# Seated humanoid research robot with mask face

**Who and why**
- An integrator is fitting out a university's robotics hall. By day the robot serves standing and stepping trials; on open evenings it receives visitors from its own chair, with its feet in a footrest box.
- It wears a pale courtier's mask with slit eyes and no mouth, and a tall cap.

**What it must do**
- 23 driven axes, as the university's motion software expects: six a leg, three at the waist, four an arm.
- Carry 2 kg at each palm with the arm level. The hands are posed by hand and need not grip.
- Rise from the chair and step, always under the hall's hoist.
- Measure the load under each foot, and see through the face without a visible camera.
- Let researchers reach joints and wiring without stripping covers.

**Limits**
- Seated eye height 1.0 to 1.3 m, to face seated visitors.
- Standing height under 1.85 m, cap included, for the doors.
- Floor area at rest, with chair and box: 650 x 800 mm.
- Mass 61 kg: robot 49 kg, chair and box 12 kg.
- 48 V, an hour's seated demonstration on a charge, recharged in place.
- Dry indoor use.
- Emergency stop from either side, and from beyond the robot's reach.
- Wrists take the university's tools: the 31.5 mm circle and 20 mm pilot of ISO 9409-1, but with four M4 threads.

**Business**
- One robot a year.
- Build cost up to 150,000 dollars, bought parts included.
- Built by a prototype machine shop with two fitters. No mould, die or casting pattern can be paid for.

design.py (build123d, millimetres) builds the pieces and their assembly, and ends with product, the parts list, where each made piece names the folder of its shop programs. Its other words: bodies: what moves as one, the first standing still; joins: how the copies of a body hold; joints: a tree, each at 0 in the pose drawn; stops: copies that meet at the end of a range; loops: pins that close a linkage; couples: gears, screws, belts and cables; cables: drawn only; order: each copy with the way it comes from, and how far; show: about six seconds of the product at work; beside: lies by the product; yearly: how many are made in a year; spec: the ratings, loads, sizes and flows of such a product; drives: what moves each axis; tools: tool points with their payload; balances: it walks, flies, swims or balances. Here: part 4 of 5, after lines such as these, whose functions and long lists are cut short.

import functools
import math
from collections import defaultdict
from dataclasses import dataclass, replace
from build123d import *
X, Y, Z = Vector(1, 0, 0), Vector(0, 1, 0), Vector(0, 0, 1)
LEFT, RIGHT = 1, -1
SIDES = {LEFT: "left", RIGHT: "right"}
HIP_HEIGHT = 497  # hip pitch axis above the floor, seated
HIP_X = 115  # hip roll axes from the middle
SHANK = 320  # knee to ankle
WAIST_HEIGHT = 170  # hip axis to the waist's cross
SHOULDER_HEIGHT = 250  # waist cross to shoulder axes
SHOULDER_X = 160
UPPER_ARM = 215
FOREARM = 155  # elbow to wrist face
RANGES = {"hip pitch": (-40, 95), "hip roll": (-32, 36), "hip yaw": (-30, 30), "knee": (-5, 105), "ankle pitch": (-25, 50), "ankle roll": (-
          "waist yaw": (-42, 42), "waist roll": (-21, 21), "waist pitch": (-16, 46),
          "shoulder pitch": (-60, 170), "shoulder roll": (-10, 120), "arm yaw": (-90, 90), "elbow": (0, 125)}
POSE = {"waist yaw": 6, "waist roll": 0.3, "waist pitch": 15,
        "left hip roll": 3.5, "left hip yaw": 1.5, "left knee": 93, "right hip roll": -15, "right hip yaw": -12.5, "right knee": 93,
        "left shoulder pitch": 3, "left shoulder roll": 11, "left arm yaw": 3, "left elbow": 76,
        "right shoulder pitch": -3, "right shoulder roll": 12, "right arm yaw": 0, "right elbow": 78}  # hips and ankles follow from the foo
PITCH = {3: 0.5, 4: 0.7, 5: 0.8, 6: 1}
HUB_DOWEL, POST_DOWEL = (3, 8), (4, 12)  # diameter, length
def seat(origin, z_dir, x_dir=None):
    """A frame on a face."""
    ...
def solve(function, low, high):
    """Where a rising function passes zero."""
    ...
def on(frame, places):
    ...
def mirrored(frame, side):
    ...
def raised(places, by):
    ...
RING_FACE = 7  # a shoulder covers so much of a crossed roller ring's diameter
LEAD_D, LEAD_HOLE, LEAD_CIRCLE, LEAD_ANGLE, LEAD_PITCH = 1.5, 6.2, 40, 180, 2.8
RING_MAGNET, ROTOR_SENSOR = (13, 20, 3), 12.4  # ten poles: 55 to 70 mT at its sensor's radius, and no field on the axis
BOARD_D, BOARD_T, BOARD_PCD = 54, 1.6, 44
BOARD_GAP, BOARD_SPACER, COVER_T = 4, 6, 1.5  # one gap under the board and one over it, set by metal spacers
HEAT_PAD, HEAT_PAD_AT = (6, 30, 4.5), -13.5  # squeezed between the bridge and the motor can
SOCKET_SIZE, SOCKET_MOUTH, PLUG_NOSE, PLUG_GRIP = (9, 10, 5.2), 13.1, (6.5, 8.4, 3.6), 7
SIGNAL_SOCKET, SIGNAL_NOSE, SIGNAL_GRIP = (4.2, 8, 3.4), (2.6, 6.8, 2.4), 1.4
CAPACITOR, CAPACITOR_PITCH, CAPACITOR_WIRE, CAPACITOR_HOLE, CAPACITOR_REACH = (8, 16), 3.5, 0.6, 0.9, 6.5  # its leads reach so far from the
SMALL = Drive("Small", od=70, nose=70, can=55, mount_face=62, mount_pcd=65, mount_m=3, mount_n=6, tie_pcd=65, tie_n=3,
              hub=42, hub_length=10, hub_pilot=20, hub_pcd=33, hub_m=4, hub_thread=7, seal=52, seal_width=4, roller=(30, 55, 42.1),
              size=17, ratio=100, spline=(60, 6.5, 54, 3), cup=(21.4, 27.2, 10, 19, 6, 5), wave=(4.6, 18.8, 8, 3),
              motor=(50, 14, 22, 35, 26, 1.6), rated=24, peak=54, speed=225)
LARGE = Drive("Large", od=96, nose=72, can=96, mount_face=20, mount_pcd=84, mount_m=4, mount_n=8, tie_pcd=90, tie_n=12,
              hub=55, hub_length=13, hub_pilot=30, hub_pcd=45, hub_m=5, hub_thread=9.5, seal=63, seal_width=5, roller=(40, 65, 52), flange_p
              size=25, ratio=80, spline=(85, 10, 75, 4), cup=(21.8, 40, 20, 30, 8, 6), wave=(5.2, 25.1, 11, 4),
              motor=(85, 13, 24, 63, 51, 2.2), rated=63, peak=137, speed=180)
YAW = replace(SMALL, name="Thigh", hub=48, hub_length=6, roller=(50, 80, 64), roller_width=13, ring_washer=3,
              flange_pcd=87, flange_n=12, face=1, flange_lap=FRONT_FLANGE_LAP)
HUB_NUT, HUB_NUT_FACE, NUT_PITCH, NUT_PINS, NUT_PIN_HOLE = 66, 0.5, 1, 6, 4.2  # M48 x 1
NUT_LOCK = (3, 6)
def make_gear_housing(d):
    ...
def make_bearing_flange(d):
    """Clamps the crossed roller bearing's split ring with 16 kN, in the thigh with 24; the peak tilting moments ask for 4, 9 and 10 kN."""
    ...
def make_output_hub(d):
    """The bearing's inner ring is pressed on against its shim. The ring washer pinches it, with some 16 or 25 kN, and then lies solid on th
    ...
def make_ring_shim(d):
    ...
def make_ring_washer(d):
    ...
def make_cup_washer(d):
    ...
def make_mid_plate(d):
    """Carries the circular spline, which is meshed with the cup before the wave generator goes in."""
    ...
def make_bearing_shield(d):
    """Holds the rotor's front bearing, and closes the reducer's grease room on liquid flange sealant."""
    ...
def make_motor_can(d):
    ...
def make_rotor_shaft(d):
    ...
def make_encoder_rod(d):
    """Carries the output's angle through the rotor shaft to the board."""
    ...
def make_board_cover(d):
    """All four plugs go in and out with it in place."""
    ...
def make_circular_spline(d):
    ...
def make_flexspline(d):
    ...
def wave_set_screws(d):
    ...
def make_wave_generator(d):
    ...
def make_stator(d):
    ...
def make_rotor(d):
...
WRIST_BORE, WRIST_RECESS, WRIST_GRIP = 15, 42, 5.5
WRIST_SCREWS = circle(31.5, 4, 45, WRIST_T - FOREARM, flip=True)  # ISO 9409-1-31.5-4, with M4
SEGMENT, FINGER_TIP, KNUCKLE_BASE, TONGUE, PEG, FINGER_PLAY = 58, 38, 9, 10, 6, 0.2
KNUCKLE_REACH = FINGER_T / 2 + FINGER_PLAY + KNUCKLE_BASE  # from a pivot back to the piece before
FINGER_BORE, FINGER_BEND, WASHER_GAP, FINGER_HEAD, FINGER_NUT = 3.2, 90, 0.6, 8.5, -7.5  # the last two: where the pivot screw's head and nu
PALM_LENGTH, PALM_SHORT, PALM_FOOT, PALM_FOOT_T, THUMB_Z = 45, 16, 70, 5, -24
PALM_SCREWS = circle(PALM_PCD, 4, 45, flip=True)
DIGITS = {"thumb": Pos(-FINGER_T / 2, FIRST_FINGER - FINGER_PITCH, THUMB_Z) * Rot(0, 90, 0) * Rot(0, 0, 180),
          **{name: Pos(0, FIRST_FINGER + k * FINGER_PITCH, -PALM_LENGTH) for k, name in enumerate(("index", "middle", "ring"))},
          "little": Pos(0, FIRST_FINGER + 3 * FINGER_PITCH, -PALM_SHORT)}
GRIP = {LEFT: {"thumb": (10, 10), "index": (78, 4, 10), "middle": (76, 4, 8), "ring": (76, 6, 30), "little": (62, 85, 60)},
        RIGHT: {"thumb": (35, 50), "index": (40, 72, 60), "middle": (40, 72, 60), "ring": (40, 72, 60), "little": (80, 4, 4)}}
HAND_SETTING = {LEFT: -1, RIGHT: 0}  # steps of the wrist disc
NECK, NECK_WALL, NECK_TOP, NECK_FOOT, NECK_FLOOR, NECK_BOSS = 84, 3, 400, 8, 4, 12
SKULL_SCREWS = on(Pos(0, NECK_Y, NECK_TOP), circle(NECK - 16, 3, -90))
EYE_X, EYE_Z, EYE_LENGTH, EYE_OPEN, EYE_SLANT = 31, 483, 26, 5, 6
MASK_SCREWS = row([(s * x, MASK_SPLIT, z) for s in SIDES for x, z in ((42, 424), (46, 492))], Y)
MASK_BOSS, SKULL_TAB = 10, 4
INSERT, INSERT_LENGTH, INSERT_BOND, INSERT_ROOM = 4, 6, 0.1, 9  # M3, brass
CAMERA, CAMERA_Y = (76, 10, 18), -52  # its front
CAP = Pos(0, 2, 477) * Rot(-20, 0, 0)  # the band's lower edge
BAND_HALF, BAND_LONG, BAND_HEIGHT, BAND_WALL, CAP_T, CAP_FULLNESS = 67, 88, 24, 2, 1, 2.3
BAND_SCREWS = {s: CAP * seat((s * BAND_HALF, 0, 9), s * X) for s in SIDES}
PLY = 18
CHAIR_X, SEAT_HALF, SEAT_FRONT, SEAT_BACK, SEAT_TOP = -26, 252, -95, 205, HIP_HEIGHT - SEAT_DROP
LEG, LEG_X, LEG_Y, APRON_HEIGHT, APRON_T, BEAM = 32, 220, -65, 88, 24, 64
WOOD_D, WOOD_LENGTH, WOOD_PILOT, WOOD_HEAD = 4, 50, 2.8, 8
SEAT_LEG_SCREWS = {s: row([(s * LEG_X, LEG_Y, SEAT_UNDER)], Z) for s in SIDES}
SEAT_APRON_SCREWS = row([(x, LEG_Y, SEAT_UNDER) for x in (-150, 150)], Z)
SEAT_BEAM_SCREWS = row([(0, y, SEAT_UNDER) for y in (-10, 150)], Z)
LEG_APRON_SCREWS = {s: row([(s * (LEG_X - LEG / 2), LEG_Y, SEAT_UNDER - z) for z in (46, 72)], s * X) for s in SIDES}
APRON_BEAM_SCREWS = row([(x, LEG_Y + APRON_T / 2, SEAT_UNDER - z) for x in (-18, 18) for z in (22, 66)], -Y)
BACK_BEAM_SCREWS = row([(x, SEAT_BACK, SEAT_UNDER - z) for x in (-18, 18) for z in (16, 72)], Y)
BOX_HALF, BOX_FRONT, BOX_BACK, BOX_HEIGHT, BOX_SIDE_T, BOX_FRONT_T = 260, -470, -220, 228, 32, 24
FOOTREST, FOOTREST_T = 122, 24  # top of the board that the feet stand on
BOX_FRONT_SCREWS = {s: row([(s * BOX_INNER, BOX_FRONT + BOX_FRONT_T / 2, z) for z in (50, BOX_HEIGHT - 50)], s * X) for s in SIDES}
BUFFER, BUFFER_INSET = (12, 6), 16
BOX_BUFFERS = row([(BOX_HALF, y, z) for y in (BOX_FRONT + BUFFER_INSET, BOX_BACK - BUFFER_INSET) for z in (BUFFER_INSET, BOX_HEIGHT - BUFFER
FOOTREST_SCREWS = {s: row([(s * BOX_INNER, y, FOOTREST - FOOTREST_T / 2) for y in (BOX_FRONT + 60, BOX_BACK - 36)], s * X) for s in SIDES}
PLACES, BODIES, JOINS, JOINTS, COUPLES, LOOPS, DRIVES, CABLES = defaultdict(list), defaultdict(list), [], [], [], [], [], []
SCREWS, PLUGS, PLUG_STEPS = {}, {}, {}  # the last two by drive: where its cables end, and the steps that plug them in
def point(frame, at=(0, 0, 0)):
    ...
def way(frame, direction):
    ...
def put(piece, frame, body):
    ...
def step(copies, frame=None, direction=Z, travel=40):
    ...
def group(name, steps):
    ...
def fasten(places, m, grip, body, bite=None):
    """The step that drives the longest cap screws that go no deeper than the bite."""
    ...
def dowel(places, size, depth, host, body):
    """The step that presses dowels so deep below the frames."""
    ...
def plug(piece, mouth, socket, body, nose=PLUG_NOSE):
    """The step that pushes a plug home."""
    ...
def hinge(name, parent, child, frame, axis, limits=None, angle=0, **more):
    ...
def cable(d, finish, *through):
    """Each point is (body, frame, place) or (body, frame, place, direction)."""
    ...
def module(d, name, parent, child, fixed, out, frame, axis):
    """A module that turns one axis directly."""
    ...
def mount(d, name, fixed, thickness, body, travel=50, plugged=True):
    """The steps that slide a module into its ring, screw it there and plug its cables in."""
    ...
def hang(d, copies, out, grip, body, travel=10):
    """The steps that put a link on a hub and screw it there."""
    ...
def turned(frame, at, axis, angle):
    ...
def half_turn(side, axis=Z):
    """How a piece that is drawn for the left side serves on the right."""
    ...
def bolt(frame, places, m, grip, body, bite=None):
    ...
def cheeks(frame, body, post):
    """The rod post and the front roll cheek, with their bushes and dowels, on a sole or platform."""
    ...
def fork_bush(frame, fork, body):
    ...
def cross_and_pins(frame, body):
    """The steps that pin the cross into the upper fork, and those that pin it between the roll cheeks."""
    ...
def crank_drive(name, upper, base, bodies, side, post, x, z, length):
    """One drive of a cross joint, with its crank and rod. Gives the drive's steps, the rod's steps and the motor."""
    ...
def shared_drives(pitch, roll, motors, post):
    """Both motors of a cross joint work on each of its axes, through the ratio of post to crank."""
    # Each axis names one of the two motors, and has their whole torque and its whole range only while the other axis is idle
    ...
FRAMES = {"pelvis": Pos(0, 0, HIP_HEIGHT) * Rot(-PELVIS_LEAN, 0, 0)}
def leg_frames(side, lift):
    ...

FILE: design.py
def build_leg(side):
    n, pelvis = SIDES[side], FRAMES["pelvis"]
    hip, thigh, knee_body, shank, ankle, foot = (f"{n} {link}" for link in ("hip", "upper thigh", "lower thigh", "shank", "ankle", "foot"))
    lift = POSE[f"{n} hip pitch"] = solve(lambda a: (leg_frames(side, a)[-1] * Pos(0, 0, -SHANK)).position.Z - ANKLE_HEIGHT - FOOTREST, 60, 90)
    at_hip, at_thigh, at_knee, at_shank = FRAMES[hip], FRAMES[thigh], FRAMES[knee_body], FRAMES[shank] = leg_frames(side, lift)
    up = Vector(way(at_shank.inverse(), Z))  # the sole lies level
    pitch, roll = math.degrees(math.atan2(up.Y, up.Z)), math.degrees(math.asin(up.X))
    at_ankle = FRAMES[ankle] = turned(at_shank, (0, 0, -SHANK), -X, pitch)
    at_foot = FRAMES[foot] = turned(at_ankle, (0, 0, 0), Y, roll)

    plate, knee_place = put("Pelvis side", pelvis * half_turn(side), "pelvis"), at_knee * half_turn(side)
    fixed, out = (frame * mirrored(HIP_PITCH_SEAT, side) for frame in (pelvis, at_hip))
    on_pelvis = [group(f"{n} pelvis side", [step(plate), dowel(on(pelvis, SIDE_DOWELS[side]), POST_DOWEL, DOWEL_DEPTH, plate, "pelvis"),
                                            module(LARGE, f"{n} hip pitch", "pelvis", hip, fixed, out, pelvis * Pos(side * HIP_X, 0, 0), -X),
                                            *mount(LARGE, f"{n} hip pitch", fixed, RING, "pelvis")]),
                 step(f"@{n} pelvis side", pelvis, -Z), bolt(pelvis, SIDE_TOP_SCREWS[side], 6, RING, "pelvis", 13)]
    steps = hang(LARGE, put(f"Hip bracket {n}", at_hip, hip), out, HIP_ARM_T, hip)

    fixed, out = at_hip * mirrored(HIP_ROLL_SEAT, side), at_thigh * THIGH_HUB
    steps += [module(LARGE, f"{n} hip roll", hip, thigh, fixed, out, at_thigh, -side * Y), *mount(LARGE, f"{n} hip roll", fixed, RING, hip, 25, plugged=False)]
    under_the_bow = [way(fixed, 15 * Z), way(at_hip, -120 * Z)]
    steps += [{"put": entry["put"], "path": [[entry["travel"] * v for v in entry["from"]], *under_the_bow]} for entry in PLUG_STEPS[f"{n} hip roll"]]
    fixed, yaw_out = at_thigh * HIP_YAW_SEAT, knee_place * KNEE_HUB
    steps += [group(thigh, [step(put("Thigh bracket", at_thigh, thigh)), module(YAW, f"{n} hip yaw", thigh, knee_body, fixed, yaw_out, at_knee, side * Z),
                            *mount(YAW, f"{n} hip yaw", fixed, YAW_RING_T, thigh)]), *hang(LARGE, f"@{thigh}", out, THIGH_GRIP, thigh),
              *hang(YAW, put("Knee bracket", knee_place, knee_body), yaw_out, KNEE_PLATE_T, knee_body)]
    fixed, out = knee_place * KNEE_SEAT, at_shank * mirrored(SHANK_HUB, side)
    steps += [module(LARGE, f"{n} knee", knee_body, shank, fixed, out, at_shank, X), *mount(LARGE, f"{n} knee", fixed, RING, knee_body, 25)]
    if side == LEFT:
        steps.append(step(cap := put("Knee cap", fixed * Pos(0, 0, LARGE.length) * Rot(0, 0, KNEE_CAP_TURN), knee_body), fixed, Z, 5))
        JOINS.append([cap, f"Large board cover-{len(PLACES['Large board cover'])}", "glue"])

    frame = put(f"Shank {n}", at_shank, shank)
    upper, lower, rods, motors = at_shank * Pos(0, 0, -SHANK), [step(frame)], [], []
    for (key, layout), toward in zip(ANKLE_DRIVES.items(), (side, -side)):
        drive, rod, motor = crank_drive(f"{n} {key} ankle", upper, at_foot, (shank, foot), toward, ANKLE_POST, *layout)
        lower, rods, motors = lower + drive, rods + rod, motors + [motor]
    hinge(f"{n} ankle pitch", shank, ankle, at_ankle, -X, RANGES["ankle pitch"], pitch)
    hinge(f"{n} ankle roll", ankle, foot, at_foot, Y, RANGES["ankle roll"], roll)
    shared_drives(f"{n} ankle pitch", f"{n} ankle roll", motors, ANKLE_POST)
    cross, roll_pins = cross_and_pins(at_ankle, ankle)
    sole, tread, pad = (put(piece, at_foot, foot) for piece in ("Sole", "Tread", "Sole pad"))
    sensors = [put("Sole sensor", at_foot * Pos(x, y, TREAD_TOP), foot) for x, y in SENSOR_SPOTS]
    guides = [put("Tread guide", place, foot) for place in on(at_foot, GUIDE_SPOTS)]
    cushions = [put("Guide cushion", place, foot) for place in on(at_foot, raised(GUIDE_SPOTS, -CHEEK_HEIGHT - TREAD_TOP))]
    amplifier = put("Sole amplifier", at_foot * AMPLIFIER_SEAT, foot)
    grommets = [put("Grommet", at_foot * Pos(x, y, -CHEEK_HEIGHT), foot) for x, y in SENSOR_SPOTS]
    rails = [put("Shin rail", at_shank * Pos(0, SHANK_FRONT - PANEL_T - RAIL_T / 2, 0) * half_turn(s), shank) for s in SIDES]
    JOINS.extend([[pad, tread, "glue"], *([sensor, sole, "glue"] for sensor in sensors), *([grommet, sole, "press"] for grommet in grommets)])
    lower += [*(fork_bush(upper * half_turn(s), frame, shank) for s in SIDES), *cross,
              group(foot, [step(sole), *cheeks(at_foot, foot, "Heel post"), bolt(at_foot, BASE_SCREWS, 5, SOLE_T, foot), step(grommets, at_foot, Z, 8), step(sensors, at_foot, -Z, 8),
                           step(tread, at_foot, -Z, 8), step(cushions, at_foot, Z, 5), step(guides, at_foot, Z, 18), bolt(at_foot, GUIDE_SPOTS, 3, GUIDE_LENGTH, foot, TREAD_T),
                           step(pad, at_foot, -Z, 8), step(amplifier, at_foot, Z, 8), bolt(at_foot * AMPLIFIER_SEAT, ears(AMPLIFIER), 3, EAR_T, foot)]),
              step(f"@{foot}", at_foot, -Z), *roll_pins, *rods,
              step(put("Shin panel", at_shank, shank), at_shank, -Y, 20), step(rails, at_shank, -Y, 20), bolt(at_shank, PANEL_SCREWS, 3, PANEL_T + RAIL_T, shank, 6.5),
              *(entry for key in ANKLE_DRIVES for entry in PLUG_STEPS[f"{n} {key} ankle crank"])]
    flipped = at_shank * Pos(0, 0, KNEE_HOOP_Z) * half_turn(side, Y) * Pos(0, 0, -KNEE_HOOP_Z)
    for piece, place, screws in (("Knee hoop", flipped, KNEE_HOOP_SCREWS), ("Ankle hoop", at_shank, ANKLE_HOOP_SCREWS)):
        lower += [step(put(piece, place, shank), at_shank, -Y, 70), *(bolt(place, places, 4, HOOP_GRIP, shank, 6) for places in screws.values())]
    steps += [group(shank, lower), *hang(LARGE, f"@{shank}", out, KNEE_HUB_T, shank, 100)]
    if side == LEFT:
        steps += [step(put("Knee pad", at_shank, shank), at_shank, -Y, 60), bolt(at_shank, PAD_SCREWS, 3, PAD_GRIP, shank, 4)]
    return on_pelvis, steps


def build_pelvis():
    at = FRAMES["pelvis"]
    top = put("Pelvis top", at, "pelvis")
    FRAMES["waist"] = platform = turned(at, (0, 0, WAIST_HEIGHT), Z, POSE["waist yaw"])
    fixed = at * WAIST_YAW_SEAT
    steps = [step(top), module(LARGE, "waist yaw", "pelvis", "waist", fixed, platform * PLATFORM_HUB, platform, Z), *mount(LARGE, "waist yaw", fixed, RING, "pelvis", 25)]
    legs = [build_leg(side) for side in (RIGHT, LEFT)]
    skids = [put("Pelvis skid", at * Pos((s - 1) * SKID_X, 0, 0), "pelvis") for s in SIDES]
    steps += [*legs[0][0], *legs[1][0], step(put("Pelvis front", at, "pelvis"), at, -Z), bolt(at, TOP_FRONT_SCREWS, 4, RING, "pelvis"),
              step(skids, at, -Z), bolt(at, SKID_FRONT_SCREWS, 4, PELVIS_FRONT_T, "pelvis"), step(put("Pelvis rear", at, "pelvis"), at, Y),
              bolt(at, [*TOP_REAR_SCREWS, *each(SIDE_REAR_SCREWS)], 5, PELVIS_REAR_T, "pelvis", 6), bolt(at, SKID_REAR_SCREWS, 4, PELVIS_REAR_T, "pelvis"),
              step(put("Brake chopper", at * CHOPPER_SEAT, "pelvis"), at, Y), bolt(at * CHOPPER_SEAT, ears(CHOPPER), 3, EAR_T, "pelvis"),
              step(put("Seat pad", at * SEAT_PLANE, "pelvis"), at * SEAT_PLANE, -Z), bolt(at * SEAT_PLANE, SEAT_PAD_SCREWS, 4, SEAT_PAD_GRIP, "pelvis"),
              step(put("Waist guard", at, "pelvis"), at), bolt(at, GUARD_SCREWS, 4, 12, "pelvis")]
    return steps, [*legs[0][1], *legs[1][1]]


# ---- Arms and hands
STOPS, TOOLS = [], []


def build_hand(side, at, body):
    n = SIDES[side]
    steps = [step(palm := put(f"Palm {n}", at, body))]
    for digit, root in DIGITS.items():
        frame, parent, before = at * half_turn(side) * Pos(0, (side - 1) * root.position.Y, 0) * root, body, palm
        for k, angle in enumerate(GRIP[side][digit], 1):
            name, tip = f"{n} {digit} {k}", k == len(GRIP[side][digit])
            pivot = frame * Pos(0, 0, -KNUCKLE_REACH)
            bent = pivot * Rot(0, angle, 0)
            knuckle, segment = put("Knuckle", pivot, parent), put("Finger tip" if tip else "Finger segment", bent, name)
            washer, nut = put("Wave washer", bent * seat((0, TONGUE / 2, 0), Y), name), put("Finger nut", bent * seat((0, FINGER_NUT, 0), -Y, X), name)
            JOINS.append([knuckle, before, "glue"])
            hinge(name, parent, name, pivot, Y, (0, FINGER_BEND), angle, holds_by=[washer, knuckle], after={f"{n} shoulder pitch": 45})  # set with the hand off the lap
            STOPS.extend({"joint": name, "at": limit, "between": [segment, knuckle]} for limit in JOINTS[-1]["range"])
            steps += [group(name, [step(knuckle), step(segment, bent, -Z, 22), step(washer, bent, X, 14), step(nut, bent, -Y, 5),
                                   bolt(bent, [seat((0, FINGER_NUT, 0), Y)], 3, FINGER_HEAD - FINGER_NUT, name, 4)]), step(f"@{name}", pivot, -Z, PEG + 1)]
            frame, parent, before = bent * Pos(0, 0, KNUCKLE_REACH - SEGMENT), name, segment
    # None of the 23 axes is in the hand: its fingers are set by hand and do not grip, and the payload is hung on the palm or strapped to it
    TOOLS.append({"on": palm, "at": point(at, (-side * 30, 0, -PALM_LENGTH - KNUCKLE_REACH)), "payload_kg": 2})
    return steps


def build_arm(side):
    """Gives the steps of the shoulder's cheek with its drive, and those of the arm."""
    n, torso = SIDES[side], FRAMES["torso"]
    shoulder, upper, elbow, fore = (f"{n} {link}" for link in ("shoulder", "upper arm", "elbow link", "forearm"))
    at_shoulder = FRAMES[shoulder] = turned(torso, (side * SHOULDER_X, 0, SHOULDER_HEIGHT), -X, POSE[f"{n} shoulder pitch"])
    at_upper = FRAMES[upper] = turned(at_shoulder, (0, 0, 0), -side * Y, POSE[f"{n} shoulder roll"])
    at_elbow = FRAMES[elbow] = turned(at_upper, (0, 0, -UPPER_ARM), side * Z, POSE[f"{n} arm yaw"])
    at_fore = FRAMES[fore] = turned(at_elbow, (0, 0, 0), -X, POSE[f"{n} elbow"])

    yoke, bracket, cuff = at_shoulder * half_turn(side, Y), at_elbow * half_turn(side), at_fore * half_turn(side)
    fixed, out = torso * mirrored(SHOULDER_SEAT, side), yoke * YOKE_HUB
    cheek = [group(f"{n} cheek", [step(put("Shoulder cheek", torso * Pos((side - 1) * CHEEK_X, 0, 0), "torso")),
                                  module(SMALL, f"{n} shoulder pitch", "torso", shoulder, fixed, out, at_shoulder, -X), *mount(SMALL, f"{n} shoulder pitch", fixed, WEB_T, "torso")]),
             step(f"@{n} cheek", torso), bolt(torso, CHEEK_LOW_SCREWS[side], 4, SHELF_T, "torso")]
    steps = hang(SMALL, put("Shoulder yoke", yoke, shoulder), out, ARM_T, shoulder)
    fixed, roll_out = yoke * SHOULDER_ROLL_SEAT, at_upper * ARM_PLATE_HUB
    steps += [module(SMALL, f"{n} shoulder roll", shoulder, upper, fixed, roll_out, at_upper, -side * Y), *mount(SMALL, f"{n} shoulder roll", fixed, ARM_T, shoulder)]

    fixed, out = at_upper * ARM_YAW_SEAT, bracket * ELBOW_HUB
    arm = [step(arm_ring := put("Arm ring", at_upper, upper)), dowel(on(at_upper, ARM_RING_DOWELS), POST_DOWEL, DOWEL_DEPTH, arm_ring, upper),
           module(SMALL, f"{n} arm yaw", upper, elbow, fixed, out, at_elbow, side * Z),
           *mount(SMALL, f"{n} arm yaw", fixed, ARM_RING_T, upper), step(put("Arm plate", at_upper, upper), at_upper, -Y), bolt(at_upper, ARM_RING_SCREWS, 5, ARM_PLATE_T, upper, 8)]
    for place in on(at_upper, CLIP_SCREWS.values()):
        arm += [step(put("Cable clip", place, upper), place, Z, 5), fasten([place], 3, CLIP_GRIP, upper, 5)]
    arm += hang(SMALL, put("Elbow bracket", bracket, elbow), out, ARM_T, elbow)
    fixed, out = bracket * ELBOW_SEAT, cuff * FOREARM_HUB
    arm += [module(SMALL, f"{n} elbow", elbow, fore, fixed, out, at_fore, -X), *mount(SMALL, f"{n} elbow", fixed, ARM_T, elbow),
            step(guard := put("Elbow guard", fixed * Pos(0, 0, SMALL.length) * Rot(0, 0, 90), elbow), fixed, Z, 5),
            *hang(SMALL, put("Forearm bracket", cuff, fore), out, ARM_T, fore),
            step(put("Forearm tube", at_fore, fore), at_fore, -Z, 5), bolt(at_fore, TUBE_SCREWS, 4, TUBE_FLANGE_T, fore),
            step(put("Wrist disc", at_fore, fore), at_fore, -Z, 5), bolt(at_fore, WRIST_SCREWS, 4, WRIST_GRIP, fore)]
    JOINS.append([guard, f"Small board cover-{len(PLACES['Small board cover'])}", "glue"])
    at_hand = at_fore * Pos(0, 0, -FOREARM) * Rot(0, 0, HAND_SETTING[side] * 360 / WRIST_STEPS)
    palm, *digits = build_hand(side, at_hand, fore)
    arm += [palm | {"from": way(at_hand, -Z), "travel": 5}, bolt(at_hand, PALM_SCREWS, 3, PALM_FOOT_T, fore, 7), *digits]
    return cheek, [*steps, group(f"{n} arm", arm), *hang(SMALL, f"@{n} arm", roll_out, ARM_PLATE_T + ARM_PLATE_BOSS, upper)]


# ---- Waist, torso and head
def with_inserts(name, host, places, join, *more):
    inserts = [put("Insert", place, "torso") for place in places]
    JOINS.extend([insert, host, join] for insert in inserts)
    return group(name, [step(host), *(step(insert, place, Z, INSERT_LENGTH + 1) for insert, place in zip(inserts, places)), *more])


def build_head(at):
    skull, mask, camera, band = put("Skull", at, "torso"), put("Mask", at, "torso"), put("Depth camera", at, "torso"), put("Cap band", at * CAP, "torso")
    halves = [put(f"Cap half {n}", at * CAP, "torso") for n in SIDES.values()]
    JOINS.extend([[camera, mask, "glue"], [*halves, "sew"], *([half, band, "glue"] for half in halves)])
    return [with_inserts("neck", put("Neck", at, "torso"), on(at, SKULL_SCREWS), "press"), step("@neck", at), bolt(at, NECK_SCREWS, 4, NECK_FOOT, "torso"),
            with_inserts("skull", skull, on(at, BAND_SCREWS.values()), "glue"), step("@skull", at), bolt(at, SKULL_SCREWS, 3, NECK_FLOOR, "torso"),
            with_inserts("mask", mask, on(at, MASK_SCREWS), "glue", step(camera, at, Y)), step("@mask", at, -Y), bolt(at, MASK_SCREWS, 3, SKULL_TAB, "torso"),
            group("cap", [step(halves[0]), step(halves[1], at, -X, 10), step(band, at * CAP, -Z, 12)]), step("@cap", at * CAP, Z, 60),
            *(bolt(at, [p], 3, CAP_T + BAND_WALL + 0.5, "torso", 7) for p in BAND_SCREWS.values())]


def build_torso():
    platform = FRAMES["waist"]
    at_cross = FRAMES["waist cross"] = turned(platform, (0, 0, 0), Y, POSE["waist roll"])
    at = FRAMES["torso"] = turned(at_cross, (0, 0, 0), X, POSE["waist pitch"])
    hinge("waist roll", "waist", "waist cross", at_cross, Y, RANGES["waist roll"], POSE["waist roll"])
    hinge("waist pitch", "waist cross", "torso", at, X, RANGES["waist pitch"], POSE["waist pitch"])
    here = lambda piece, place=Pos(): put(piece, at * place, "torso")
    screw = lambda places, m, grip, bite=None: bolt(at, places, m, grip, "torso", bite)
    cross, roll_pins = cross_and_pins(at_cross, "waist cross")
    steps = [group("waist", [step(put("Waist platform", platform, "waist")), *cheeks(platform, "waist", "Waist post"),
                             bolt(platform, BASE_SCREWS, 5, PLATFORM_T - PLATFORM_SINK, "waist", 10)]),
             *hang(LARGE, "@waist", platform * PLATFORM_HUB, PLATFORM_T - PLATFORM_SINK, "waist"),
             step(roll_stop := put("Roll stop", platform, "waist"), platform), bolt(platform, ROLL_STOP_SCREWS, 4, ROLL_STOP_FOOT, "waist")]
    pitch_stop = here("Pitch stop")
    stop = lambda joint, end, *between: STOPS.append({"joint": joint, "at": round(RANGES[joint][end] - POSE[joint], 2), "between": list(between)})
    stop("waist pitch", 0, pitch_stop, "Waist post-1")
    stop("waist pitch", 1, pitch_stop, f"Roll cheek-{len(PLACES['Roll cheek'])}")

    frame, rods, motors = [step(here("Torso web"))], [], []
    for side, n in SIDES.items():
        drive, rod, motor = crank_drive(f"{n} waist", at, platform, ("torso", "waist"), side, WAIST_POST, side * WAIST_DRIVE[0], *WAIST_DRIVE[1:])
        frame, rods, motors = frame + drive, rods + rod, motors + [motor]
    shared_drives("waist pitch", "waist roll", motors, WAIST_POST)
    fork = [step(here("Torso base"))]
    for side in SIDES:
        post = here("Waist fork", half_turn(side))
        stop("waist roll", side == LEFT, post, roll_stop)
        fork += [group(post, [step(post), fork_bush(at * half_turn(side), post, "torso"), dowel(on(at, FORK_DOWELS[side]), POST_DOWEL, DOWEL_DEPTH, post, "torso")]),
                 step(f"@{post}", at, -Z, 8)]
    frame += [group("fork", [*fork, step(pitch_stop, at, -Z), screw([*each(FORK_SCREWS), *PITCH_STOP_SCREWS], 5, BASE_T)]),
              step("@fork", at, -Z), screw(WEB_BASE_SCREWS, 4, BASE_T), *cross,
              step(here("Torso deck"), at), screw(DECK_SCREWS, 4, DECK_T), step([here("Spacer", p) for p in POWER_SCREWS], at),
              step(here("Power board", Pos(*POWER_BOARD_AT, DECK_Z + DECK_T + SPACER[1])), at), screw(POWER_SCREWS, 3, SPACER[1] + BOARD_T),
              step(here("Contactor", Pos(*CONTACTOR_AT, DECK_Z + DECK_T)), at), screw(CONTACTOR_SCREWS, 3, CONTACTOR_FOOT),
              step(here("Contactor cover", Pos(*CONTACTOR_AT, DECK_Z + DECK_T + CONTACTOR[2])), at)]

    arms = [build_arm(side) for side in SIDES]
    girdle = [step(here("Torso shelf"))]
    for unit, place, size in (("Inertial unit", IMU_SEAT, IMU), ("Stop receiver", RECEIVER_SEAT, RECEIVER)):
        girdle += [step(here(unit, place), at * place), screw(on(place, ears(size)), 3, EAR_T)]
    girdle += [*arms[0][0], *arms[1][0], step(here("Torso top"), at), screw(each(CHEEK_TOP_SCREWS), 4, TOP_T, 10)]
    frame += [group("girdle", girdle), step(here("Torso side"), at, X), screw([*BASE_SIDE_SCREWS[LEFT], *WEB_SIDE_SCREWS[LEFT]], 4, SIDE_T), step("@girdle", at)]
    frame += [screw(SHELF_SIDE_SCREWS[LEFT], 4, SIDE_T), step(here("Torso side", Pos(-2 * TORSO_HALF - SIDE_T, 0, 0)), at, -X),
              screw([*BASE_SIDE_SCREWS[RIGHT], *WEB_SIDE_SCREWS[RIGHT], *SHELF_SIDE_SCREWS[RIGHT]], 4, SIDE_T), step(here("Belly bar"), at, -Y), screw(BAR_SCREWS, 4, 7.5, 8.5)]
    plate, computer, hub = here("Chest plate"), here("Computer", COMPUTER_SEAT), here("CAN hub", CAN_HUB_SEAT)
    frame += [step(plate, at, -Y), screw(CHEST_SCREWS, 4, CHEST_GRIP, 8.5), step(computer, at, -Y),
              screw(on(COMPUTER_SEAT, COMPUTER_SCREWS), 3, COMPUTER_BOARD_T), step(hub, at, -Y), screw(on(CAN_HUB_SEAT, ears(CAN_HUB)), 3, EAR_T),
              *(plug("Drive plug" if name == "12 V" else "USB plug", at * COMPUTER_SEAT * port, computer, "torso") for name, port in COMPUTER_PORTS.items()),
              group("chest case", [step(here("Chest case")), step(here("Fan", FAN_SEAT), at, Y, 60), step(here("Chest bezel"), at, -Y, 10),
                                   screw(on(FAN_SEAT, square(FAN_PITCH)), 3, CHEST_T + BEZEL_GRIP, 7)]),
              step("@chest case", at, -Y, 60)]
    for side in SIDES:
        frame += [screw(DECK_SIDE_SCREWS[side], 3, SIDE_T), screw(CASE_SCREWS[side], 3, CHEST_T, 7),
                  step(here("Lifting lug", Pos(0, TORSO_FRONT - SIDE_T / 2, 0) * half_turn(side) * Pos(0, SIDE_T / 2 - TORSO_FRONT, 0)), at, -Y), screw(LUG_SCREWS[side], 5, SIDE_T),
                  step(here("Arm bumper", Pos(0, 65, 0) * half_turn(side) * Pos(0, -65, 0)), at, side * X), screw(BUMPER_SCREWS[side], 4, 10, 6)]
        panel = Pos(0, STOP_Y, 0) * half_turn(side) * Pos(0, -STOP_Y, 0)
        button = panel * seat((TORSO_HALF + SIDE_T + REAR_T, STOP_Y, STOP_Z), X)
        frame += [group(f"{SIDES[side]} stop", [step(here("Stop plate", panel)), step(here("Stop button", button), at * button, Z, 30),
                                                step(here("Stop button nut", button * Pos(0, 0, -REAR_T - STOP_NUT[1])), at * button, -Z, 26)]),
                  step(f"@{SIDES[side]} stop", at, side * X, 30), screw(STOP_SCREWS[side], 3, REAR_T, 5)]
    supply = [step(here("Battery strap", BATTERY_SEAT), at, Y, 60), step(battery := here("Battery", BATTERY_SEAT), at, Y, BATTERY[1] + 5), screw(STRAP_SCREWS, 4, STRAP_T),
              step(here("Battery gate"), at, Y), screw(REAR_SCREWS, 4, REAR_T), plug("Battery plug", at * BATTERY_SEAT * BATTERY_MOUTH, battery, "torso", BATTERY_NOSE)]
    return [*steps, group("torso", frame), step("@torso", at_cross), *roll_pins, *rods, *arms[0][1], *arms[1][1], *build_head(at), *supply]

def build_stand():
    at, floor = Pos(CHAIR_X, 0, 0), Pos()
    screw = lambda frame, places, grip: step([put("Wood screw", p, "stand") for p in on(frame, raised(places, grip))], places[0], Z, WOOD_LENGTH)
    beam, apron, seat_board, back = (put(f"Chair {piece}", at, "stand") for piece in ("beam", "apron", "seat", "back"))
    chair = [step(beam), step(apron, at, -Y), screw(at, APRON_BEAM_SCREWS, APRON_T)]
    for side in SIDES:
        chair += [step(put("Chair leg", at * Pos(0, LEG_Y, 0) * half_turn(side) * Pos(0, -LEG_Y, 0), "stand"), at, side * X), screw(at, LEG_APRON_SCREWS[side], LEG)]
    chair += [step(seat_board, at), screw(at, [*each(SEAT_LEG_SCREWS), *SEAT_APRON_SCREWS, *SEAT_BEAM_SCREWS], PLY),
              step(back, at, Y), screw(at, BACK_BEAM_SCREWS, PLY)]
    box = [step(put("Box front", floor, "stand")), step(put("Footrest", floor, "stand"), floor, Y)]
    for side, n in SIDES.items():
        box += [step(put(f"Box side {n}", floor, "stand"), floor, side * X), screw(floor, [*BOX_FRONT_SCREWS[side], *FOOTREST_SCREWS[side]], BOX_SIDE_T)]
    buffers = [put("Rubber buffer", place, "stand") for place in BOX_BUFFERS]
    JOINS.extend([buffer, "Box side left-1", "glue"] for buffer in buffers)
    return [*chair, group("box", [*box, step(buffers, floor, X, 5)]), step("@box", floor, -Y)]


STAND_STEPS = build_stand()
PELVIS_STEPS, LEG_STEPS = build_pelvis()
ORDER = [*STAND_STEPS, group("robot", [*PELVIS_STEPS, *LEG_STEPS, *build_torso()]), step("@robot", Pos(), Z, 300)]
# The robot only sits on its chair, and is hoisted off by its lugs
JOINTS.insert(0, {"name": "seat", "type": "slide", "on": "stand", "moves": "pelvis", "at": [0, 0, HIP_HEIGHT], "axis": [0, 0, 1], "range": [0, 300], "loose": True})


# ---- Cables. A route lists (body, x, y, z) as drawn for the left side
# Each joint has a loop for its whole range. The ties at both ends of a loop, through the covers' vents, and the wrap at plate edges are not drawn
BUS_D, SIGNAL_D, BRANCH_D, MAIN_D, SOCKET_TOP = 4.5, 2.5, 2, 6, DECK_Z + DECK_T + SPACER[1] + BOARD_T + 10
DARK, RED, WHITE = "black rubber", "red rubber", "#e8dcc0 rubber"


def route(side, *places):
    named = lambda body: body if body in FRAMES else f"{SIDES[side]} {body}"
    return [(named(body), FRAMES[named(body)], (side * x, y, z)) for body, x, y, z in places]


def within(body, *places, side=LEFT):
    return route(side, *((body, *p) for p in places))


def socket(name, aside=0):
    x, y = POWER_SOCKETS[name]
    return "torso", FRAMES["torso"], (POWER_BOARD_AT[0] + x + aside, POWER_BOARD_AT[1] + y, SOCKET_TOP), Z


def bus(start, *hops, tail=None):
    """One chain of drives, with a cable of its own from each to the next. A hop is (finish, route, drive); the tail is the route that leaves the last drive's signal plug."""
    def thin_cores(body, mouth, small_mouth):
        """They leave the sheath behind the motor rail's plug, for their own."""
        turn = math.copysign(1, (small_mouth.inverse() * mouth).position.Y)
        cable(BRANCH_D, DARK, (body, mouth, (PLUG_GRIP, 0, 0), X - turn * Y), (body, small_mouth, (11, turn * 9, 0)), (body, small_mouth, (SIGNAL_GRIP, 0, 0), -X))

    for k, (finish, there, name) in enumerate(hops, 1):
        body, pairs = PLUGS[name]
        _, frame, last = there[-1]
        inlet, outlet = sorted(pairs, key=lambda pair: (pair[0].position - (frame * Pos(last)).position).length)
        cable(BUS_D, finish, start, *there, (body, inlet[0], (PLUG_GRIP, 0, 0), -X))
        thin_cores(body, *inlet)
        if k < len(hops):
            thin_cores(body, *outlet)
        start = body, outlet[0], (PLUG_GRIP, 0, 0), X
    if tail:
        cable(SIGNAL_D, DARK, (body, outlet[1], (SIGNAL_GRIP, 0, 0), X), *tail)


def wire_leg(side, finish, down_the_belly, down_the_flank):
    n, r = SIDES[side], functools.partial(route, side)
    bus(socket(f"{n} hip"),
        (DARK, down_the_flank + r(("pelvis", 89, 13, 123), ("pelvis", 76, 10, 85), ("pelvis", 65, 22, 58), ("pelvis", 60, 36, 36)), f"{n} hip pitch"),
        (DARK, r(("pelvis", 59, 35, -34), ("pelvis", 60, 25, -50), ("pelvis", 60, -6, -56), ("pelvis", 57, -44, -62), ("pelvis", 50, -76, -54), ("pelvis", 44, -92, -22),
                 ("hip", 42, -30, -88), ("hip", 52, -48, -72), ("hip", 71, -54, -70)), f"{n} hip roll"),
        (DARK, r(("hip", 58, -55, -126), ("hip", 47, -61, -141), ("upper thigh", -46, -60, -69), ("upper thigh", -35, -54, -70)), f"{n} hip yaw"))
    bus(socket(f"{n} knee"),
        (finish, down_the_belly + r(("pelvis", 96, -5, 122), ("pelvis", 79, -6, 84), ("pelvis", 63, -18, 54), ("pelvis", 60, -41, 26), ("pelvis", 60, -41, -13), ("pelvis", 58, -51, -40),
                                    ("pelvis", 46, -76, -46), ("pelvis", 34, -102, -36), ("hip", 34, -25, -114), ("hip", 34, -58, -118), *[("hip", 28, -80, -146)] * (side == RIGHT), ("upper thigh", -50, -78, -77),
                                    ("upper thigh", -16, -59, -81), ("upper thigh", 1, -50, -106), ("upper thigh", -10, -53, -128), ("lower thigh", -44, -40, 79), ("lower thigh", -59, 1, 79),
                                    ("lower thigh", -65, 29, 67), ("lower thigh", -65, 31, 45)), f"{n} knee"),
        (RED, r(("lower thigh", -65, -34, 40), ("lower thigh", -63, -53, 35), ("lower thigh", -61, -59, 4), ("lower thigh", -60, -46, -36), ("shank", -52, -56, -22), ("shank", -32, -56, -52)),
         f"{n} upper ankle crank"),
        (DARK, r(("shank", 34, -56, -62), ("shank", 49, -58, -73), ("shank", 42, -59, -104), ("shank", 31, -56, -128)), f"{n} lower ankle crank"),
        tail=r(("shank", -42, -55, -177), ("shank", -48, -50, -192), ("shank", -44, -42, -220), ("shank", -36, -40, -250), ("shank", -25, -46, -268), ("shank", -8, -43, -285),
               ("shank", -2, -43, -305), ("foot", 0, -62, -10), ("foot", 2, -84, 2), ("foot", 0, -102, -11), ("foot", 1, -86, -26), ("foot", 0, AMPLIFIER_Y, AMPLIFIER[2] - CHEEK_HEIGHT)))
    for x, y in SENSOR_SPOTS:
        out, top = math.copysign(1, x), 5 - CHEEK_HEIGHT
        along_the_edge = [(out * 34, AMPLIFIER_Y + 14, top), (out * 42, -30, top), (out * 42, 30, top + 3)] if y > 0 else [(out * 27, AMPLIFIER_Y - 12, top + 3)]
        cable(LEAD_D, WHITE, *within("foot", (out * AMPLIFIER[1] / 2, AMPLIFIER_Y + math.copysign(5, y), top), *along_the_edge, (x, y - math.copysign(5, y), top + 4),
                                  (x, y, top - 2), (x, y, -CHEEK_HEIGHT - SOLE_T), side=side))


def wire_arm(side):
    n, r = SIDES[side], functools.partial(route, side)
    clip = ARM_HALF + CLIP[2] / 2
    through_clip = lambda x: [("upper arm", x, -11, -88), ("upper arm", x, -11, -110)]
    bus(socket(f"{n} arm"),
        (DARK, r(("torso", 14, -6, 204)), f"{n} shoulder pitch"),
        (DARK, r(("torso", 14, 41, 220), ("torso", 20, 35, 198), ("torso", 39, 31, 189), ("torso", 65, 28, 183), ("torso", 82, 24, 178), ("torso", 100, 22, 182), ("torso", 109, 39, 203),
                 ("torso", 116, 71, 213), ("torso", 141, 104, 227), ("shoulder", 19, 101, 11), ("shoulder", 47, 80, 33), ("shoulder", 41, 61, 30)), f"{n} shoulder roll"),
        (DARK, r(("shoulder", 40, 62, -33), ("shoulder", 57, 62, -50), ("upper arm", 61, 49, -63), ("upper arm", 54, -6, -62), *through_clip(clip), ("upper arm", 43, -1, -137),
                 ("upper arm", 42, 41, -125), ("upper arm", 38, 48, -96), ("upper arm", 29, 43, -76)), f"{n} arm yaw"),
        (DARK, r(("upper arm", -31, 35, -67), ("upper arm", -44, 30, -60), ("upper arm", -48, -7, -66), *through_clip(-clip), ("upper arm", -46, 0, -134),
                 ("elbow link", -48, 39, 74), ("elbow link", -57, 46, 57), ("elbow link", -56, 34, 39)), f"{n} elbow"))


def wire_torso():
    at = functools.partial(within, "torso")
    bus(socket("waist"),
        (DARK, at((22, -22, 186), (46, -36, 182), (69, -49, 172), (78, -57, 156), (75, -56, 143)), "left waist crank"),
        (DARK, at((16, -57, 142), (0, -58, 146), (-16, -57, 142)), "right waist crank"),
        (DARK, at((-81, -57, 139), (-96, -61, 128), (-86, -64, 95), (-58, -84, 62), (-40, -104, 26), (-48, -88, -4))
         + within("pelvis", (-66, -50, 130), (-70, -18, 100), (-66, -12, 72), (-54, -30, 46), (-46, -38, 14), (-48, -28, -8), (-44, -13, -13)), "waist yaw"))
    terminal = lambda s: ("torso", FRAMES["torso"], (CONTACTOR_AT[0] - STUD[0] / 2, CONTACTOR_AT[1] + s * STUD_Y, DECK_Z + DECK_T + CONTACTOR[2] + STUD_COVER[0] / 2), X)
    pack = lambda aside: ("torso", FRAMES["torso"] * BATTERY_SEAT * BATTERY_MOUTH, (BATTERY_GRIP[0], aside, 0), -X)
    cable(MAIN_D, DARK, socket("battery"), *at((-1, 47, 186)), pack(-7))
    cable(MAIN_D, RED, terminal(1)[:3] + (-X,), *at((40, 13, 186.5), (21, 36, 188)), pack(7))
    cable(MAIN_D, RED, socket("contactor"), *at((24, 3, 183), (40, -8, 186.5)), terminal(-1))
    cable(SIGNAL_D, RED, socket("logic"), *at((9, 44, 183)), pack(0))
    chopper = lambda aside: ("pelvis", FRAMES["pelvis"] * CHOPPER_SEAT, (CHOPPER[0] / 2, aside, CHOPPER[2] / 2), -X)
    down_the_back = lambda x: at((x, 64, 156), (x, 66, 110), (x, 88, 72), (x, 130, 34)) + within("pelvis", (x, 136, 156), (x, 88, 116))
    cable(BUS_D, DARK, socket("chopper"), *at((-11, 48, 183)), *down_the_back(-8), chopper(-8))
    cable(SIGNAL_D, WHITE, socket("thermostat"), *at((-10, 19, 179), (-18, 34, 185), (-18, 54, 180)), *down_the_back(-13), chopper(-13))
    face, receiver = TORSO_FRONT - CHEST_PLATE_T, lambda x: (RECEIVER_SEAT.position.X + x, RECEIVER_SEAT.position.Y, SHELF_Z - RECEIVER[2])
    contact = lambda side, y: (side * (TORSO_HALF + SIDE_T + REAR_T - STOP_DEPTH), STOP_Y + y, STOP_Z)
    # The stop loop: left button, right button, the receiver's contact; the board leads it on through the chopper's thermostat
    cable(LEAD_D, RED, socket("stop", 2), *at((-26, 42, 174), (-10, 66, 168), (35, 74, 165), (57, 92, 176), contact(LEFT, -4)))
    cable(LEAD_D, RED, *at(contact(LEFT, 4), (56, 106, 176), (40, 106, 166), (-40, 106, 166), (-56, 106, 176), contact(RIGHT, 4)))
    cable(LEAD_D, RED, *at(contact(RIGHT, -4), (-58, 92, 177), (-60, 68, 174), receiver(-10)))
    cable(SIGNAL_D, DARK, socket("stop", -1), *at((-34, 37, 175), (-38, 50, 177), receiver(10)))
    for k, finish in ((-1, RED), (1, DARK)):  # the two leads of coil and fan
        cable(LEAD_D, finish, socket("coil", k), *at((-13, 39, 174 - k), (20, 44, 166 - k), (50, 36, 162 - k), (54, CONTACTOR_AT[1] + CONTACTOR[1] / 2, 162 - k)))
        cable(LEAD_D, finish, *at((FAN / 2, -90, 262 + k), (42, -82, 262 + k), (42, face - COMPUTER_BOARD_T, 262 + k)))
    cable(MAIN_D, DARK, socket("hub"), *at((-44, 22, 189), (-21, 1, 189), (-8, -24, 182), (-6, face, CAN_HUB_Z)))
    port = lambda name: ("torso", FRAMES["torso"] * COMPUTER_SEAT * COMPUTER_PORTS[name], (PLUG_GRIP if name == "12 V" else USB_GRIP[0], 0, 0), X)
    for name in ("hub", "12 V"):
        cable(BUS_D, DARK, port(name), *at((COMPUTER_PORTS[name].position.X, face - 10, CAN_HUB_Z + CAN_HUB[1] / 2)))
    cable(SIGNAL_D, DARK, port("inertial unit"), *at((26, -56, 214), (21, -43, 216), (8, -32, 223), (0, IMU_Y, SHELF_Z + SHELF_T + IMU[2])))
    cable(3, DARK, port("camera"), *at((-25, -55, 212), (-18, -40, 216), (-4, -36, 240), (0, -26, 276), (0, 6, 292), (0, NECK_Y, 330), (0, NECK_Y, 420), (0, 8, 466),
                                       (0, -20, EYE_Z - 1), (0, CAMERA_Y + CAMERA[1], EYE_Z)))
    for side in SIDES:  # the cap's chin cord, and its bow
        cable(3, "black cloth", *within("torso", (71, 0, 478), (66, -10, 446), (54, -22, 414), (33, -34, 390), (0, -42, 381), (-26, -40, 368), (-42, -30, 340), (-34, -34, 336),
                                        (-18, -42, 362), (0, -46, 378), *([(12, -64, 354), (18, -102, 328), (20, -109, 290), (18, -108, 220)] if side == RIGHT else [(14, -48, 356), (20, -50, 326)]),
                                        side=side))


wire_leg(LEFT, RED, within("torso", (-67, -21, 185), (-72, -49, 184), (-71, -73, 164), (-44, -78, 134), (20, -74, 92), (76, -69, 56), (105, -46, 25), (109, -14, -8)),
         within("torso", (7, -19, 184), (40, -35, 177), (75, -23, 174), (97, -19, 165), (103, -7, 131), (104, 4, 84), (116, 50, 44), (118, 70, 2), (104, 44, -30)))
wire_leg(RIGHT, DARK, within("torso", (-55, -21, 183), (-62, -47, 178), (-63, -61, 151), (-63, -71, 118), (-79, -74, 66), (-102, -52, 22), (-108, -17, -8)),
         within("torso", (-46, -6, 182), (-70, 1, 183), (-94, 0, 172), (-102, 2, 140), (-104, 8, 84), (-116, 50, 44), (-118, 70, 2), (-104, 44, -30)))
for side in SIDES:
    wire_arm(side)
wire_torso()


def made(material, finish, **more):
    return {"material": material, "finish": finish, **more}


def bought(name, material, finish, grams, **more):
    return {"bought": name, "material": material, "finish": finish, "grams": grams, **more}


def thread(male, m, pitch, start, end):
    return {"male": male, "d": m, "pitch": pitch, "from": list(start), "to": list(end)}


AL6061, AL7075, STEEL = "aluminium 6061-T6", "aluminium 7075-T6", "alloy steel 42CrMo4"
FRAME = "#a8946c anodised aluminium"  # champagne
PALE, BLACK = "#e6c79a plastic", "black plastic"


def output_pieces(d, static, grams):
    """The pieces round a drive's output bearing."""
    roller = f"crossed roller bearing RB{d.roller[0]}{d.roller_width}{' with two seals' * (d is YAW)}, {static} kN"
    pieces = {
        "gear housing": made(AL6061, FRAME), "bearing flange": made(AL7075, FRAME),
        "roller outer ring": bought(roller, "bearing steel", "ground steel", grams[0]), "roller inner ring": bought(roller, "bearing steel", "ground steel", grams[1])}
    if d is YAW:
        pieces |= {"output hub": made(AL7075, FRAME, threads=[thread(True, d.hub, NUT_PITCH, (0, 0, 0), (0, 0, d.hub_length))]),
                   "hub nut": made(AL7075, "aluminium", threads=[thread(False, d.hub, NUT_PITCH, (0, 0, HUB_NUT_FACE), (0, 0, d.hub_length))])}
    else:
        pieces |= {"output hub": made(AL7075, FRAME), "ring washer": made("steel C45", "blackened steel"),
                   "ring shim": bought(f"precision shim ring for a {d.roller[0]} shaft, {d.roller[0] + RING_FACE} outside, picked from 0.08 to 0.22 in steps of 0.01", "hardened steel", "bright steel", 0.4),
                   "lip seal": bought(f"radial shaft seal {d.hub} x {d.seal} x {d.seal_width}, NBR", "rubber NBR", "black rubber", 5)}
    return {f"{d.name} {name}": entry for name, entry in pieces.items()}


def drive_pieces(d, torque, static, grams):
    reducer = f"strain wave reducer CS-{d.size}-{d.ratio}, three-part cup set, {d.cup[4]} x M{d.cup[5]} in its boss, {d.rated} N m"
    motor = f"frameless torque motor {d.motor[0]} x {d.motor[1]} with winding thermistor, bore {d.motor[4]}, {torque} N m, 48 V"
    pieces = {
        "mid plate": made(AL6061, FRAME), "bearing shield": made(AL6061, FRAME), "motor can": made(AL6061, FRAME), "board cover": made(AL6061, "#7d6c50 anodised aluminium"),
        "cup washer": made(STEEL, "blackened steel"), "rotor shaft": made(STEEL, "steel"), "encoder rod": made("stainless steel 303", "steel"),
        "circular spline": bought(reducer, "cast iron", "grey steel", grams[0]), "flexspline": bought(reducer, "alloy steel", "bright steel", grams[1]),
        "wave generator": bought(reducer, "bearing steel", "bright steel", grams[2],
                                 threads=[thread(False, d.wave[3], PITCH[d.wave[3]], point(p), point(p, (0, 0, (d.wave[2] - d.wave[1]) / 2))) for p in wave_set_screws(d)]),
        "stator": bought(motor, "laminated silicon steel and copper", "copper", grams[3]), "rotor": bought(motor, "steel ring with neodymium magnets", "nickel", grams[4])}
    return {f"{d.name} {name}": entry for name, entry in pieces.items()} | output_pieces(d, static, grams[5:])


PIECES = {
    **drive_pieces(SMALL, 0.42, 8.36, (75, 30, 45, 113, 48.8, 70.7, 49.3)),
    **drive_pieces(LARGE, 1.4, 10.6, (210, 84, 126, 333, 120.4, 92.7, 67.3)),
    **output_pieces(YAW, 20.9, (150, 120)),
    "Driver board": made("FR4", "black"), "Board spacer": bought(f"aluminium spacer {BOARD_SPACER} x 3.2 x {BOARD_GAP}", "aluminium", "aluminium", 0.2),
    "Heat pad": bought("self-adhesive silicone gap pad {} x {} x {}, 6 W/mK".format(*HEAT_PAD), "silicone", "#8a93a0 rubber", 2),
    "Drive socket": bought("board socket Amass XT30PW-M, 30 A", "PA6", BLACK, 2), "Drive plug": bought("cable plug Amass XT30U-F, 30 A", "PA6", "yellow plastic", 1.5),
    "Signal socket": bought("board socket Molex PicoBlade 53261-0571, five poles, 125 V 1 A", "PA6", "#e8dcc0 plastic", 0.15),
    "Signal plug": bought("cable plug Molex PicoBlade 51021-0500, five poles, keyed, 125 V 1 A", "PBT", "#e8dcc0 plastic", 0.1),
    "Link capacitor": bought("low-impedance electrolytic capacitor 47 uF 100 V, {} x {}, 105 C".format(*CAPACITOR), "aluminium", BLACK, 1.5),
    "USB plug": bought("USB-C plug, moulded on its lead", "PVC", BLACK, 3),
    "Bearing outer ring": {"bought": "BEARING 6802"}, "Bearing inner ring": {"bought": "BEARING 6802"},
    "Output magnet": bought("disc magnet 3 x 2, magnetised across", "neodymium", "nickel", 0.1),
    "Rotor magnet": bought("ring magnet {1} x {0} x {2}, ten poles round its rim".format(*RING_MAGNET), "neodymium", "nickel", 4.1),
    "Rod bush": bought("wrapped composite bush 3 x 4.5 x 3", "mild steel strip with sintered bronze and PTFE lining", "tin-plated steel", 0.2),
    "Shaft key": bought("parallel key DIN6885 A 4 x 4 x 10, steel C45", "steel C45", "steel", 1.1),
    "Dowel 3x8": {"bought": "ISO2338 3x8"}, "Dowel 4x12": {"bought": "ISO2338 4x12"},
    "Nut lock screw": bought("brass-tipped set screw M{} x {}".format(*NUT_LOCK), "steel", "blackened steel", 0.2,
                             threads=[thread(True, NUT_LOCK[0], PITCH[NUT_LOCK[0]], (0, 0, 0), (0, 0, -NUT_LOCK[1]))]),
    "Set screw M3x5": {"bought": "ISO4026 M3x5"}, "Set screw M4x6": {"bought": "ISO4026 M4x6"},
}
ROD_END = "high-misalignment rod end M6, male, bore 5, 20 over its spacers, tilts 30 degrees, 4 kN"
PIECES |= {name: made(AL6061, FRAME) for name in (
    "Pelvis top", "Pelvis side", "Pelvis rear", "Pelvis front", "Pelvis skid", "Shin panel", "Shin rail", "Waist platform", "Torso base", "Torso web", "Torso side", "Torso deck",
    "Torso shelf", "Shoulder cheek", "Torso top", "Lifting lug", "Stop plate", "Battery gate", "Chest plate", "Arm ring", "Forearm tube", "Wrist disc")}
PIECES |= {name: made(AL7075, FRAME) for name in (
    "Hip bracket left", "Hip bracket right", "Thigh bracket", "Knee bracket", "Shank left", "Shank right", "Roll cheek", "Heel post", "Waist post", "Crank", "Sole", "Tread",
    "Waist fork", "Roll stop", "Shoulder yoke", "Arm plate", "Elbow bracket", "Forearm bracket", *(f"Rod {n}" for *_, n in (*ANKLE_DRIVES.values(), WAIST_DRIVE)))}
PIECES |= {name: made("PETG", PALE) for name in (
    "Knee cap", "Knee hoop", "Ankle hoop", "Belly bar", "Cable clip", "Elbow guard", "Palm left", "Palm right", "Finger segment", "Finger tip", "Neck")}
PIECES |= {
    "Waist guard": made("PETG", "#dba35c plastic"), "Arm bumper": made("PETG", "#c9a014 plastic"), "Knuckle": made("PETG", BLACK), "Seat pad": made("PETG", BLACK), "Cap band": made("PETG", BLACK),
    "Knee pad": made("resin", PALE), "Skull": made("resin", PALE), "Mask": made("resin", "#ecc9a0 paint"), "Cap half left": made("fabric", "black paint"), "Cap half right": made("fabric", "black paint"),
    "Cross": made(STEEL, "blackened steel"), **{name: made(STEEL, "steel") for name in PINS}, "Pitch stop": made(AL7075, "black anodised aluminium"), "Tread guide": made("brass C360", "brass"),
    "Sole pad": made("rubber", "black rubber"), "Power board": made("FR4", "green"),
    "Battery strap": made("aluminium 5052-H32", "aluminium"), "Chest case": made("aluminium 5052-H32", "black paint"), "Chest bezel": made("PETG", BLACK),
    **{f"Chair {name}": made("plywood" if name in ("seat", "back") else "beech", "black paint") for name in ("seat", "back", "leg", "apron", "beam")},
    **{name: made("plywood", "#7a3a1c paint") for name in ("Box front", "Footrest")}, **{f"Box side {n}": made("mahogany", "#7a3a1c paint") for n in SIDES.values()},
    "Flanged bush": bought("flanged PTFE-lined bronze bush 10 x 12 x 9", "bronze", "bronze", 4),
    "Rod end eye": bought(ROD_END, "steel", "zinc steel", 17, threads=[thread(True, EYE_M, PITCH[EYE_M], (0, 0, EYE / 2 + 1), (0, 0, EYE_STUD))]),
    "Rod end ball": bought(ROD_END, "bearing steel", "chrome", 12), "Lock nut": {"bought": "ISO4035 M6"}, "Insert": {"bought": f"INSERT M3x{INSERT_LENGTH}"},
    "Wave washer": {"bought": "DIN137 M3"}, "Finger nut": {"bought": "ISO10511 M3"},
    "Wood screw": {"bought": f"WOOD {WOOD_D}x{WOOD_LENGTH}", "finish": "blackened steel"}, "Spacer": bought("nylon spacer 6 x 3.2 x 5", "PA6", "white plastic", 0.2),
    "Grommet": bought("cable grommet 3 x 6.5, EPDM", "rubber", "black rubber", 0.2), "Rubber buffer": {"bought": "FOOT {}x{}".format(*BUFFER), "finish": "#c8b8a0 rubber"},
    "Guide cushion": bought(f"foam washer {GUIDE} x {GUIDE_HEAD} x {CUSHION_T}, cellular silicone", "foam", "grey rubber", 0.1),
    "Sole sensor": bought("button load cell 20 x 6, 2 kN, bears 3 kN", "stainless steel", "steel", 10), "Sole amplifier": bought("four-channel load cell amplifier with CAN, 48 V 0.5 W", "ABS", BLACK, 15),
    "Battery": bought("lithium-ion pack 13S3P, 48 V 9 Ah, 60 A and 110 A peak, with 80 A fuse, keyed anti-spark outlet socket with 5 A auxiliary pins, charge socket, on/off switch, protection board and thermistor",
                      "lithium-ion cells", "#1c1c20 plastic", 2100),
    "Battery plug": bought("keyed anti-spark cable plug Amass AS150U, 70 A and 140 A peak, with four 5 A pins", "PA6", BLACK, 18),
    **{name: bought("DC contactor 48 V coil, 100 A, with timed precharge and terminal cover", "PBT", BLACK, grams) for name, grams in (("Contactor", 130), ("Contactor cover", 5))},
    "Brake chopper": bought("brake chopper with its 3.3 ohm resistor, opens at 56 V, takes 950 W for a second, with a thermostat contact that opens at 90 C", "aluminium", "black paint", 140),
    "Stop receiver": bought("radio emergency stop receiver, 48 V 1 W, whose contact opens on stop or lost signal; sold with its hand-held button", "ABS", BLACK, 25),
    "Inertial unit": bought("six-axis inertial unit, USB, 5 V 0.3 W", "aluminium", "black paint", 12),
    "Stop button": bought("emergency stop button 16 mm, 30 mm head, twist release, 1 NC, 5 A", "PA6", "red plastic", 16,
                          threads=[thread(True, STOP_THREAD, 1, (0, 0, 0), (0, 0, -STOP_DEPTH))]),
    "Stop button nut": bought("ring nut M16 x 1", "PA6", BLACK, 1, threads=[thread(False, STOP_THREAD, 1, (0, 0, 0), (0, 0, STOP_NUT[1]))]),
    "Computer": bought("robot computer with graphics processor, carrier and heat sink, 12 V 40 W", "aluminium", "black paint", 520),
    "CAN hub": bought("eight-channel CAN to USB interface with 48 to 12 V 100 W converter", "ABS", BLACK, 160),
    "Fan": bought("fan 70 x 70 x 15, 12 V 2 W", "PBT", "#2a2a2c plastic", 45, threads=[thread(False, 3, 0.5, point(p), point(p, (0, 0, -FAN_T))) for p in square(FAN_PITCH)]),
    "Depth camera": bought("passive stereo camera with two pinhole lenses 62 apart, USB, 5 V 2 W", "aluminium", "black paint", 30),
}


def copies(piece, shape):
    return [frame * shape for frame in PLACES[piece]]


if __name__ == "__main__":
    assembly = Compound(children=[
        *copies("Small gear housing", make_gear_housing(SMALL)),  # Small gear housing
        *copies("Small bearing flange", make_bearing_flange(SMALL)),  # Small bearing flange
        *copies("Small ring shim", make_ring_shim(SMALL)),  # Small ring shim
        *copies("Small output hub", make_output_hub(SMALL)),  # Small output hub
        *copies("Small mid plate", make_mid_plate(SMALL)),  # Small mid plate
        *copies("Small bearing shield", make_bearing_shield(SMALL)),  # Small bearing shield
        *copies("Small motor can", make_motor_can(SMALL)),  # Small motor can
        *copies("Small ring washer", make_ring_washer(SMALL)),  # Small ring washer
        *copies("Small cup washer", make_cup_washer(SMALL)),  # Small cup washer
        *copies("Small rotor shaft", make_rotor_shaft(SMALL)),  # Small rotor shaft
        *copies("Small encoder rod", make_encoder_rod(SMALL)),  # Small encoder rod
        *copies("Small board cover", make_board_cover(SMALL)),  # Small board cover
        *copies("Small circular spline", make_circular_spline(SMALL)),  # Small circular spline
        *copies("Small flexspline", make_flexspline(SMALL)),  # Small flexspline
        *copies("Small wave generator", make_wave_generator(SMALL)),  # Small wave generator
        *copies("Small stator", make_stator(SMALL)),  # Small stator
        *copies("Small rotor", make_rotor(SMALL)),  # Small rotor
        *copies("Small roller outer ring", make_roller_outer_ring(SMALL)),  # Small roller outer ring
        *copies("Small roller inner ring", make_roller_inner_ring(SMALL)),  # Small roller inner ring
        *copies("Small lip seal", make_lip_seal(SMALL)),  # Small lip seal
        *copies("Large gear housing", make_gear_housing(LARGE)),  # Large gear housing
        *copies("Large bearing flange", make_bearing_flange(LARGE)),  # Large bearing flange
        *copies("Large ring shim", make_ring_shim(LARGE)),  # Large ring shim
        *copies("Large output hub", make_output_hub(LARGE)),  # Large output hub
        *copies("Large mid plate", make_mid_plate(LARGE)),  # Large mid plate
        *copies("Large bearing shield", make_bearing_shield(LARGE)),  # Large bearing shield
        *copies("Large motor can", make_motor_can(LARGE)),  # Large motor can
        *copies("Large ring washer", make_ring_washer(LARGE)),  # Large ring washer
        *copies("Large cup washer", make_cup_washer(LARGE)),  # Large cup washer
        *copies("Large rotor shaft", make_rotor_shaft(LARGE)),  # Large rotor shaft
        *copies("Large encoder rod", make_encoder_rod(LARGE)),  # Large encoder rod
        *copies("Large board cover", make_board_cover(LARGE)),  # Large board cover
        *copies("Large circular spline", make_circular_spline(LARGE)),  # Large circular spline
        *copies("Large flexspline", make_flexspline(LARGE)),  # Large flexspline
        *copies("Large wave generator", make_wave_generator(LARGE)),  # Large wave generator
        *copies("Large stator", make_stator(LARGE)),  # Large stator
        *copies("Large rotor", make_rotor(LARGE)),  # Large rotor
        *copies("Large roller outer ring", make_roller_outer_ring(LARGE)),  # Large roller outer ring
        *copies("Large roller inner ring", make_roller_inner_ring(LARGE)),  # Large roller inner ring
        *copies("Large lip seal", make_lip_seal(LARGE)),  # Large lip seal
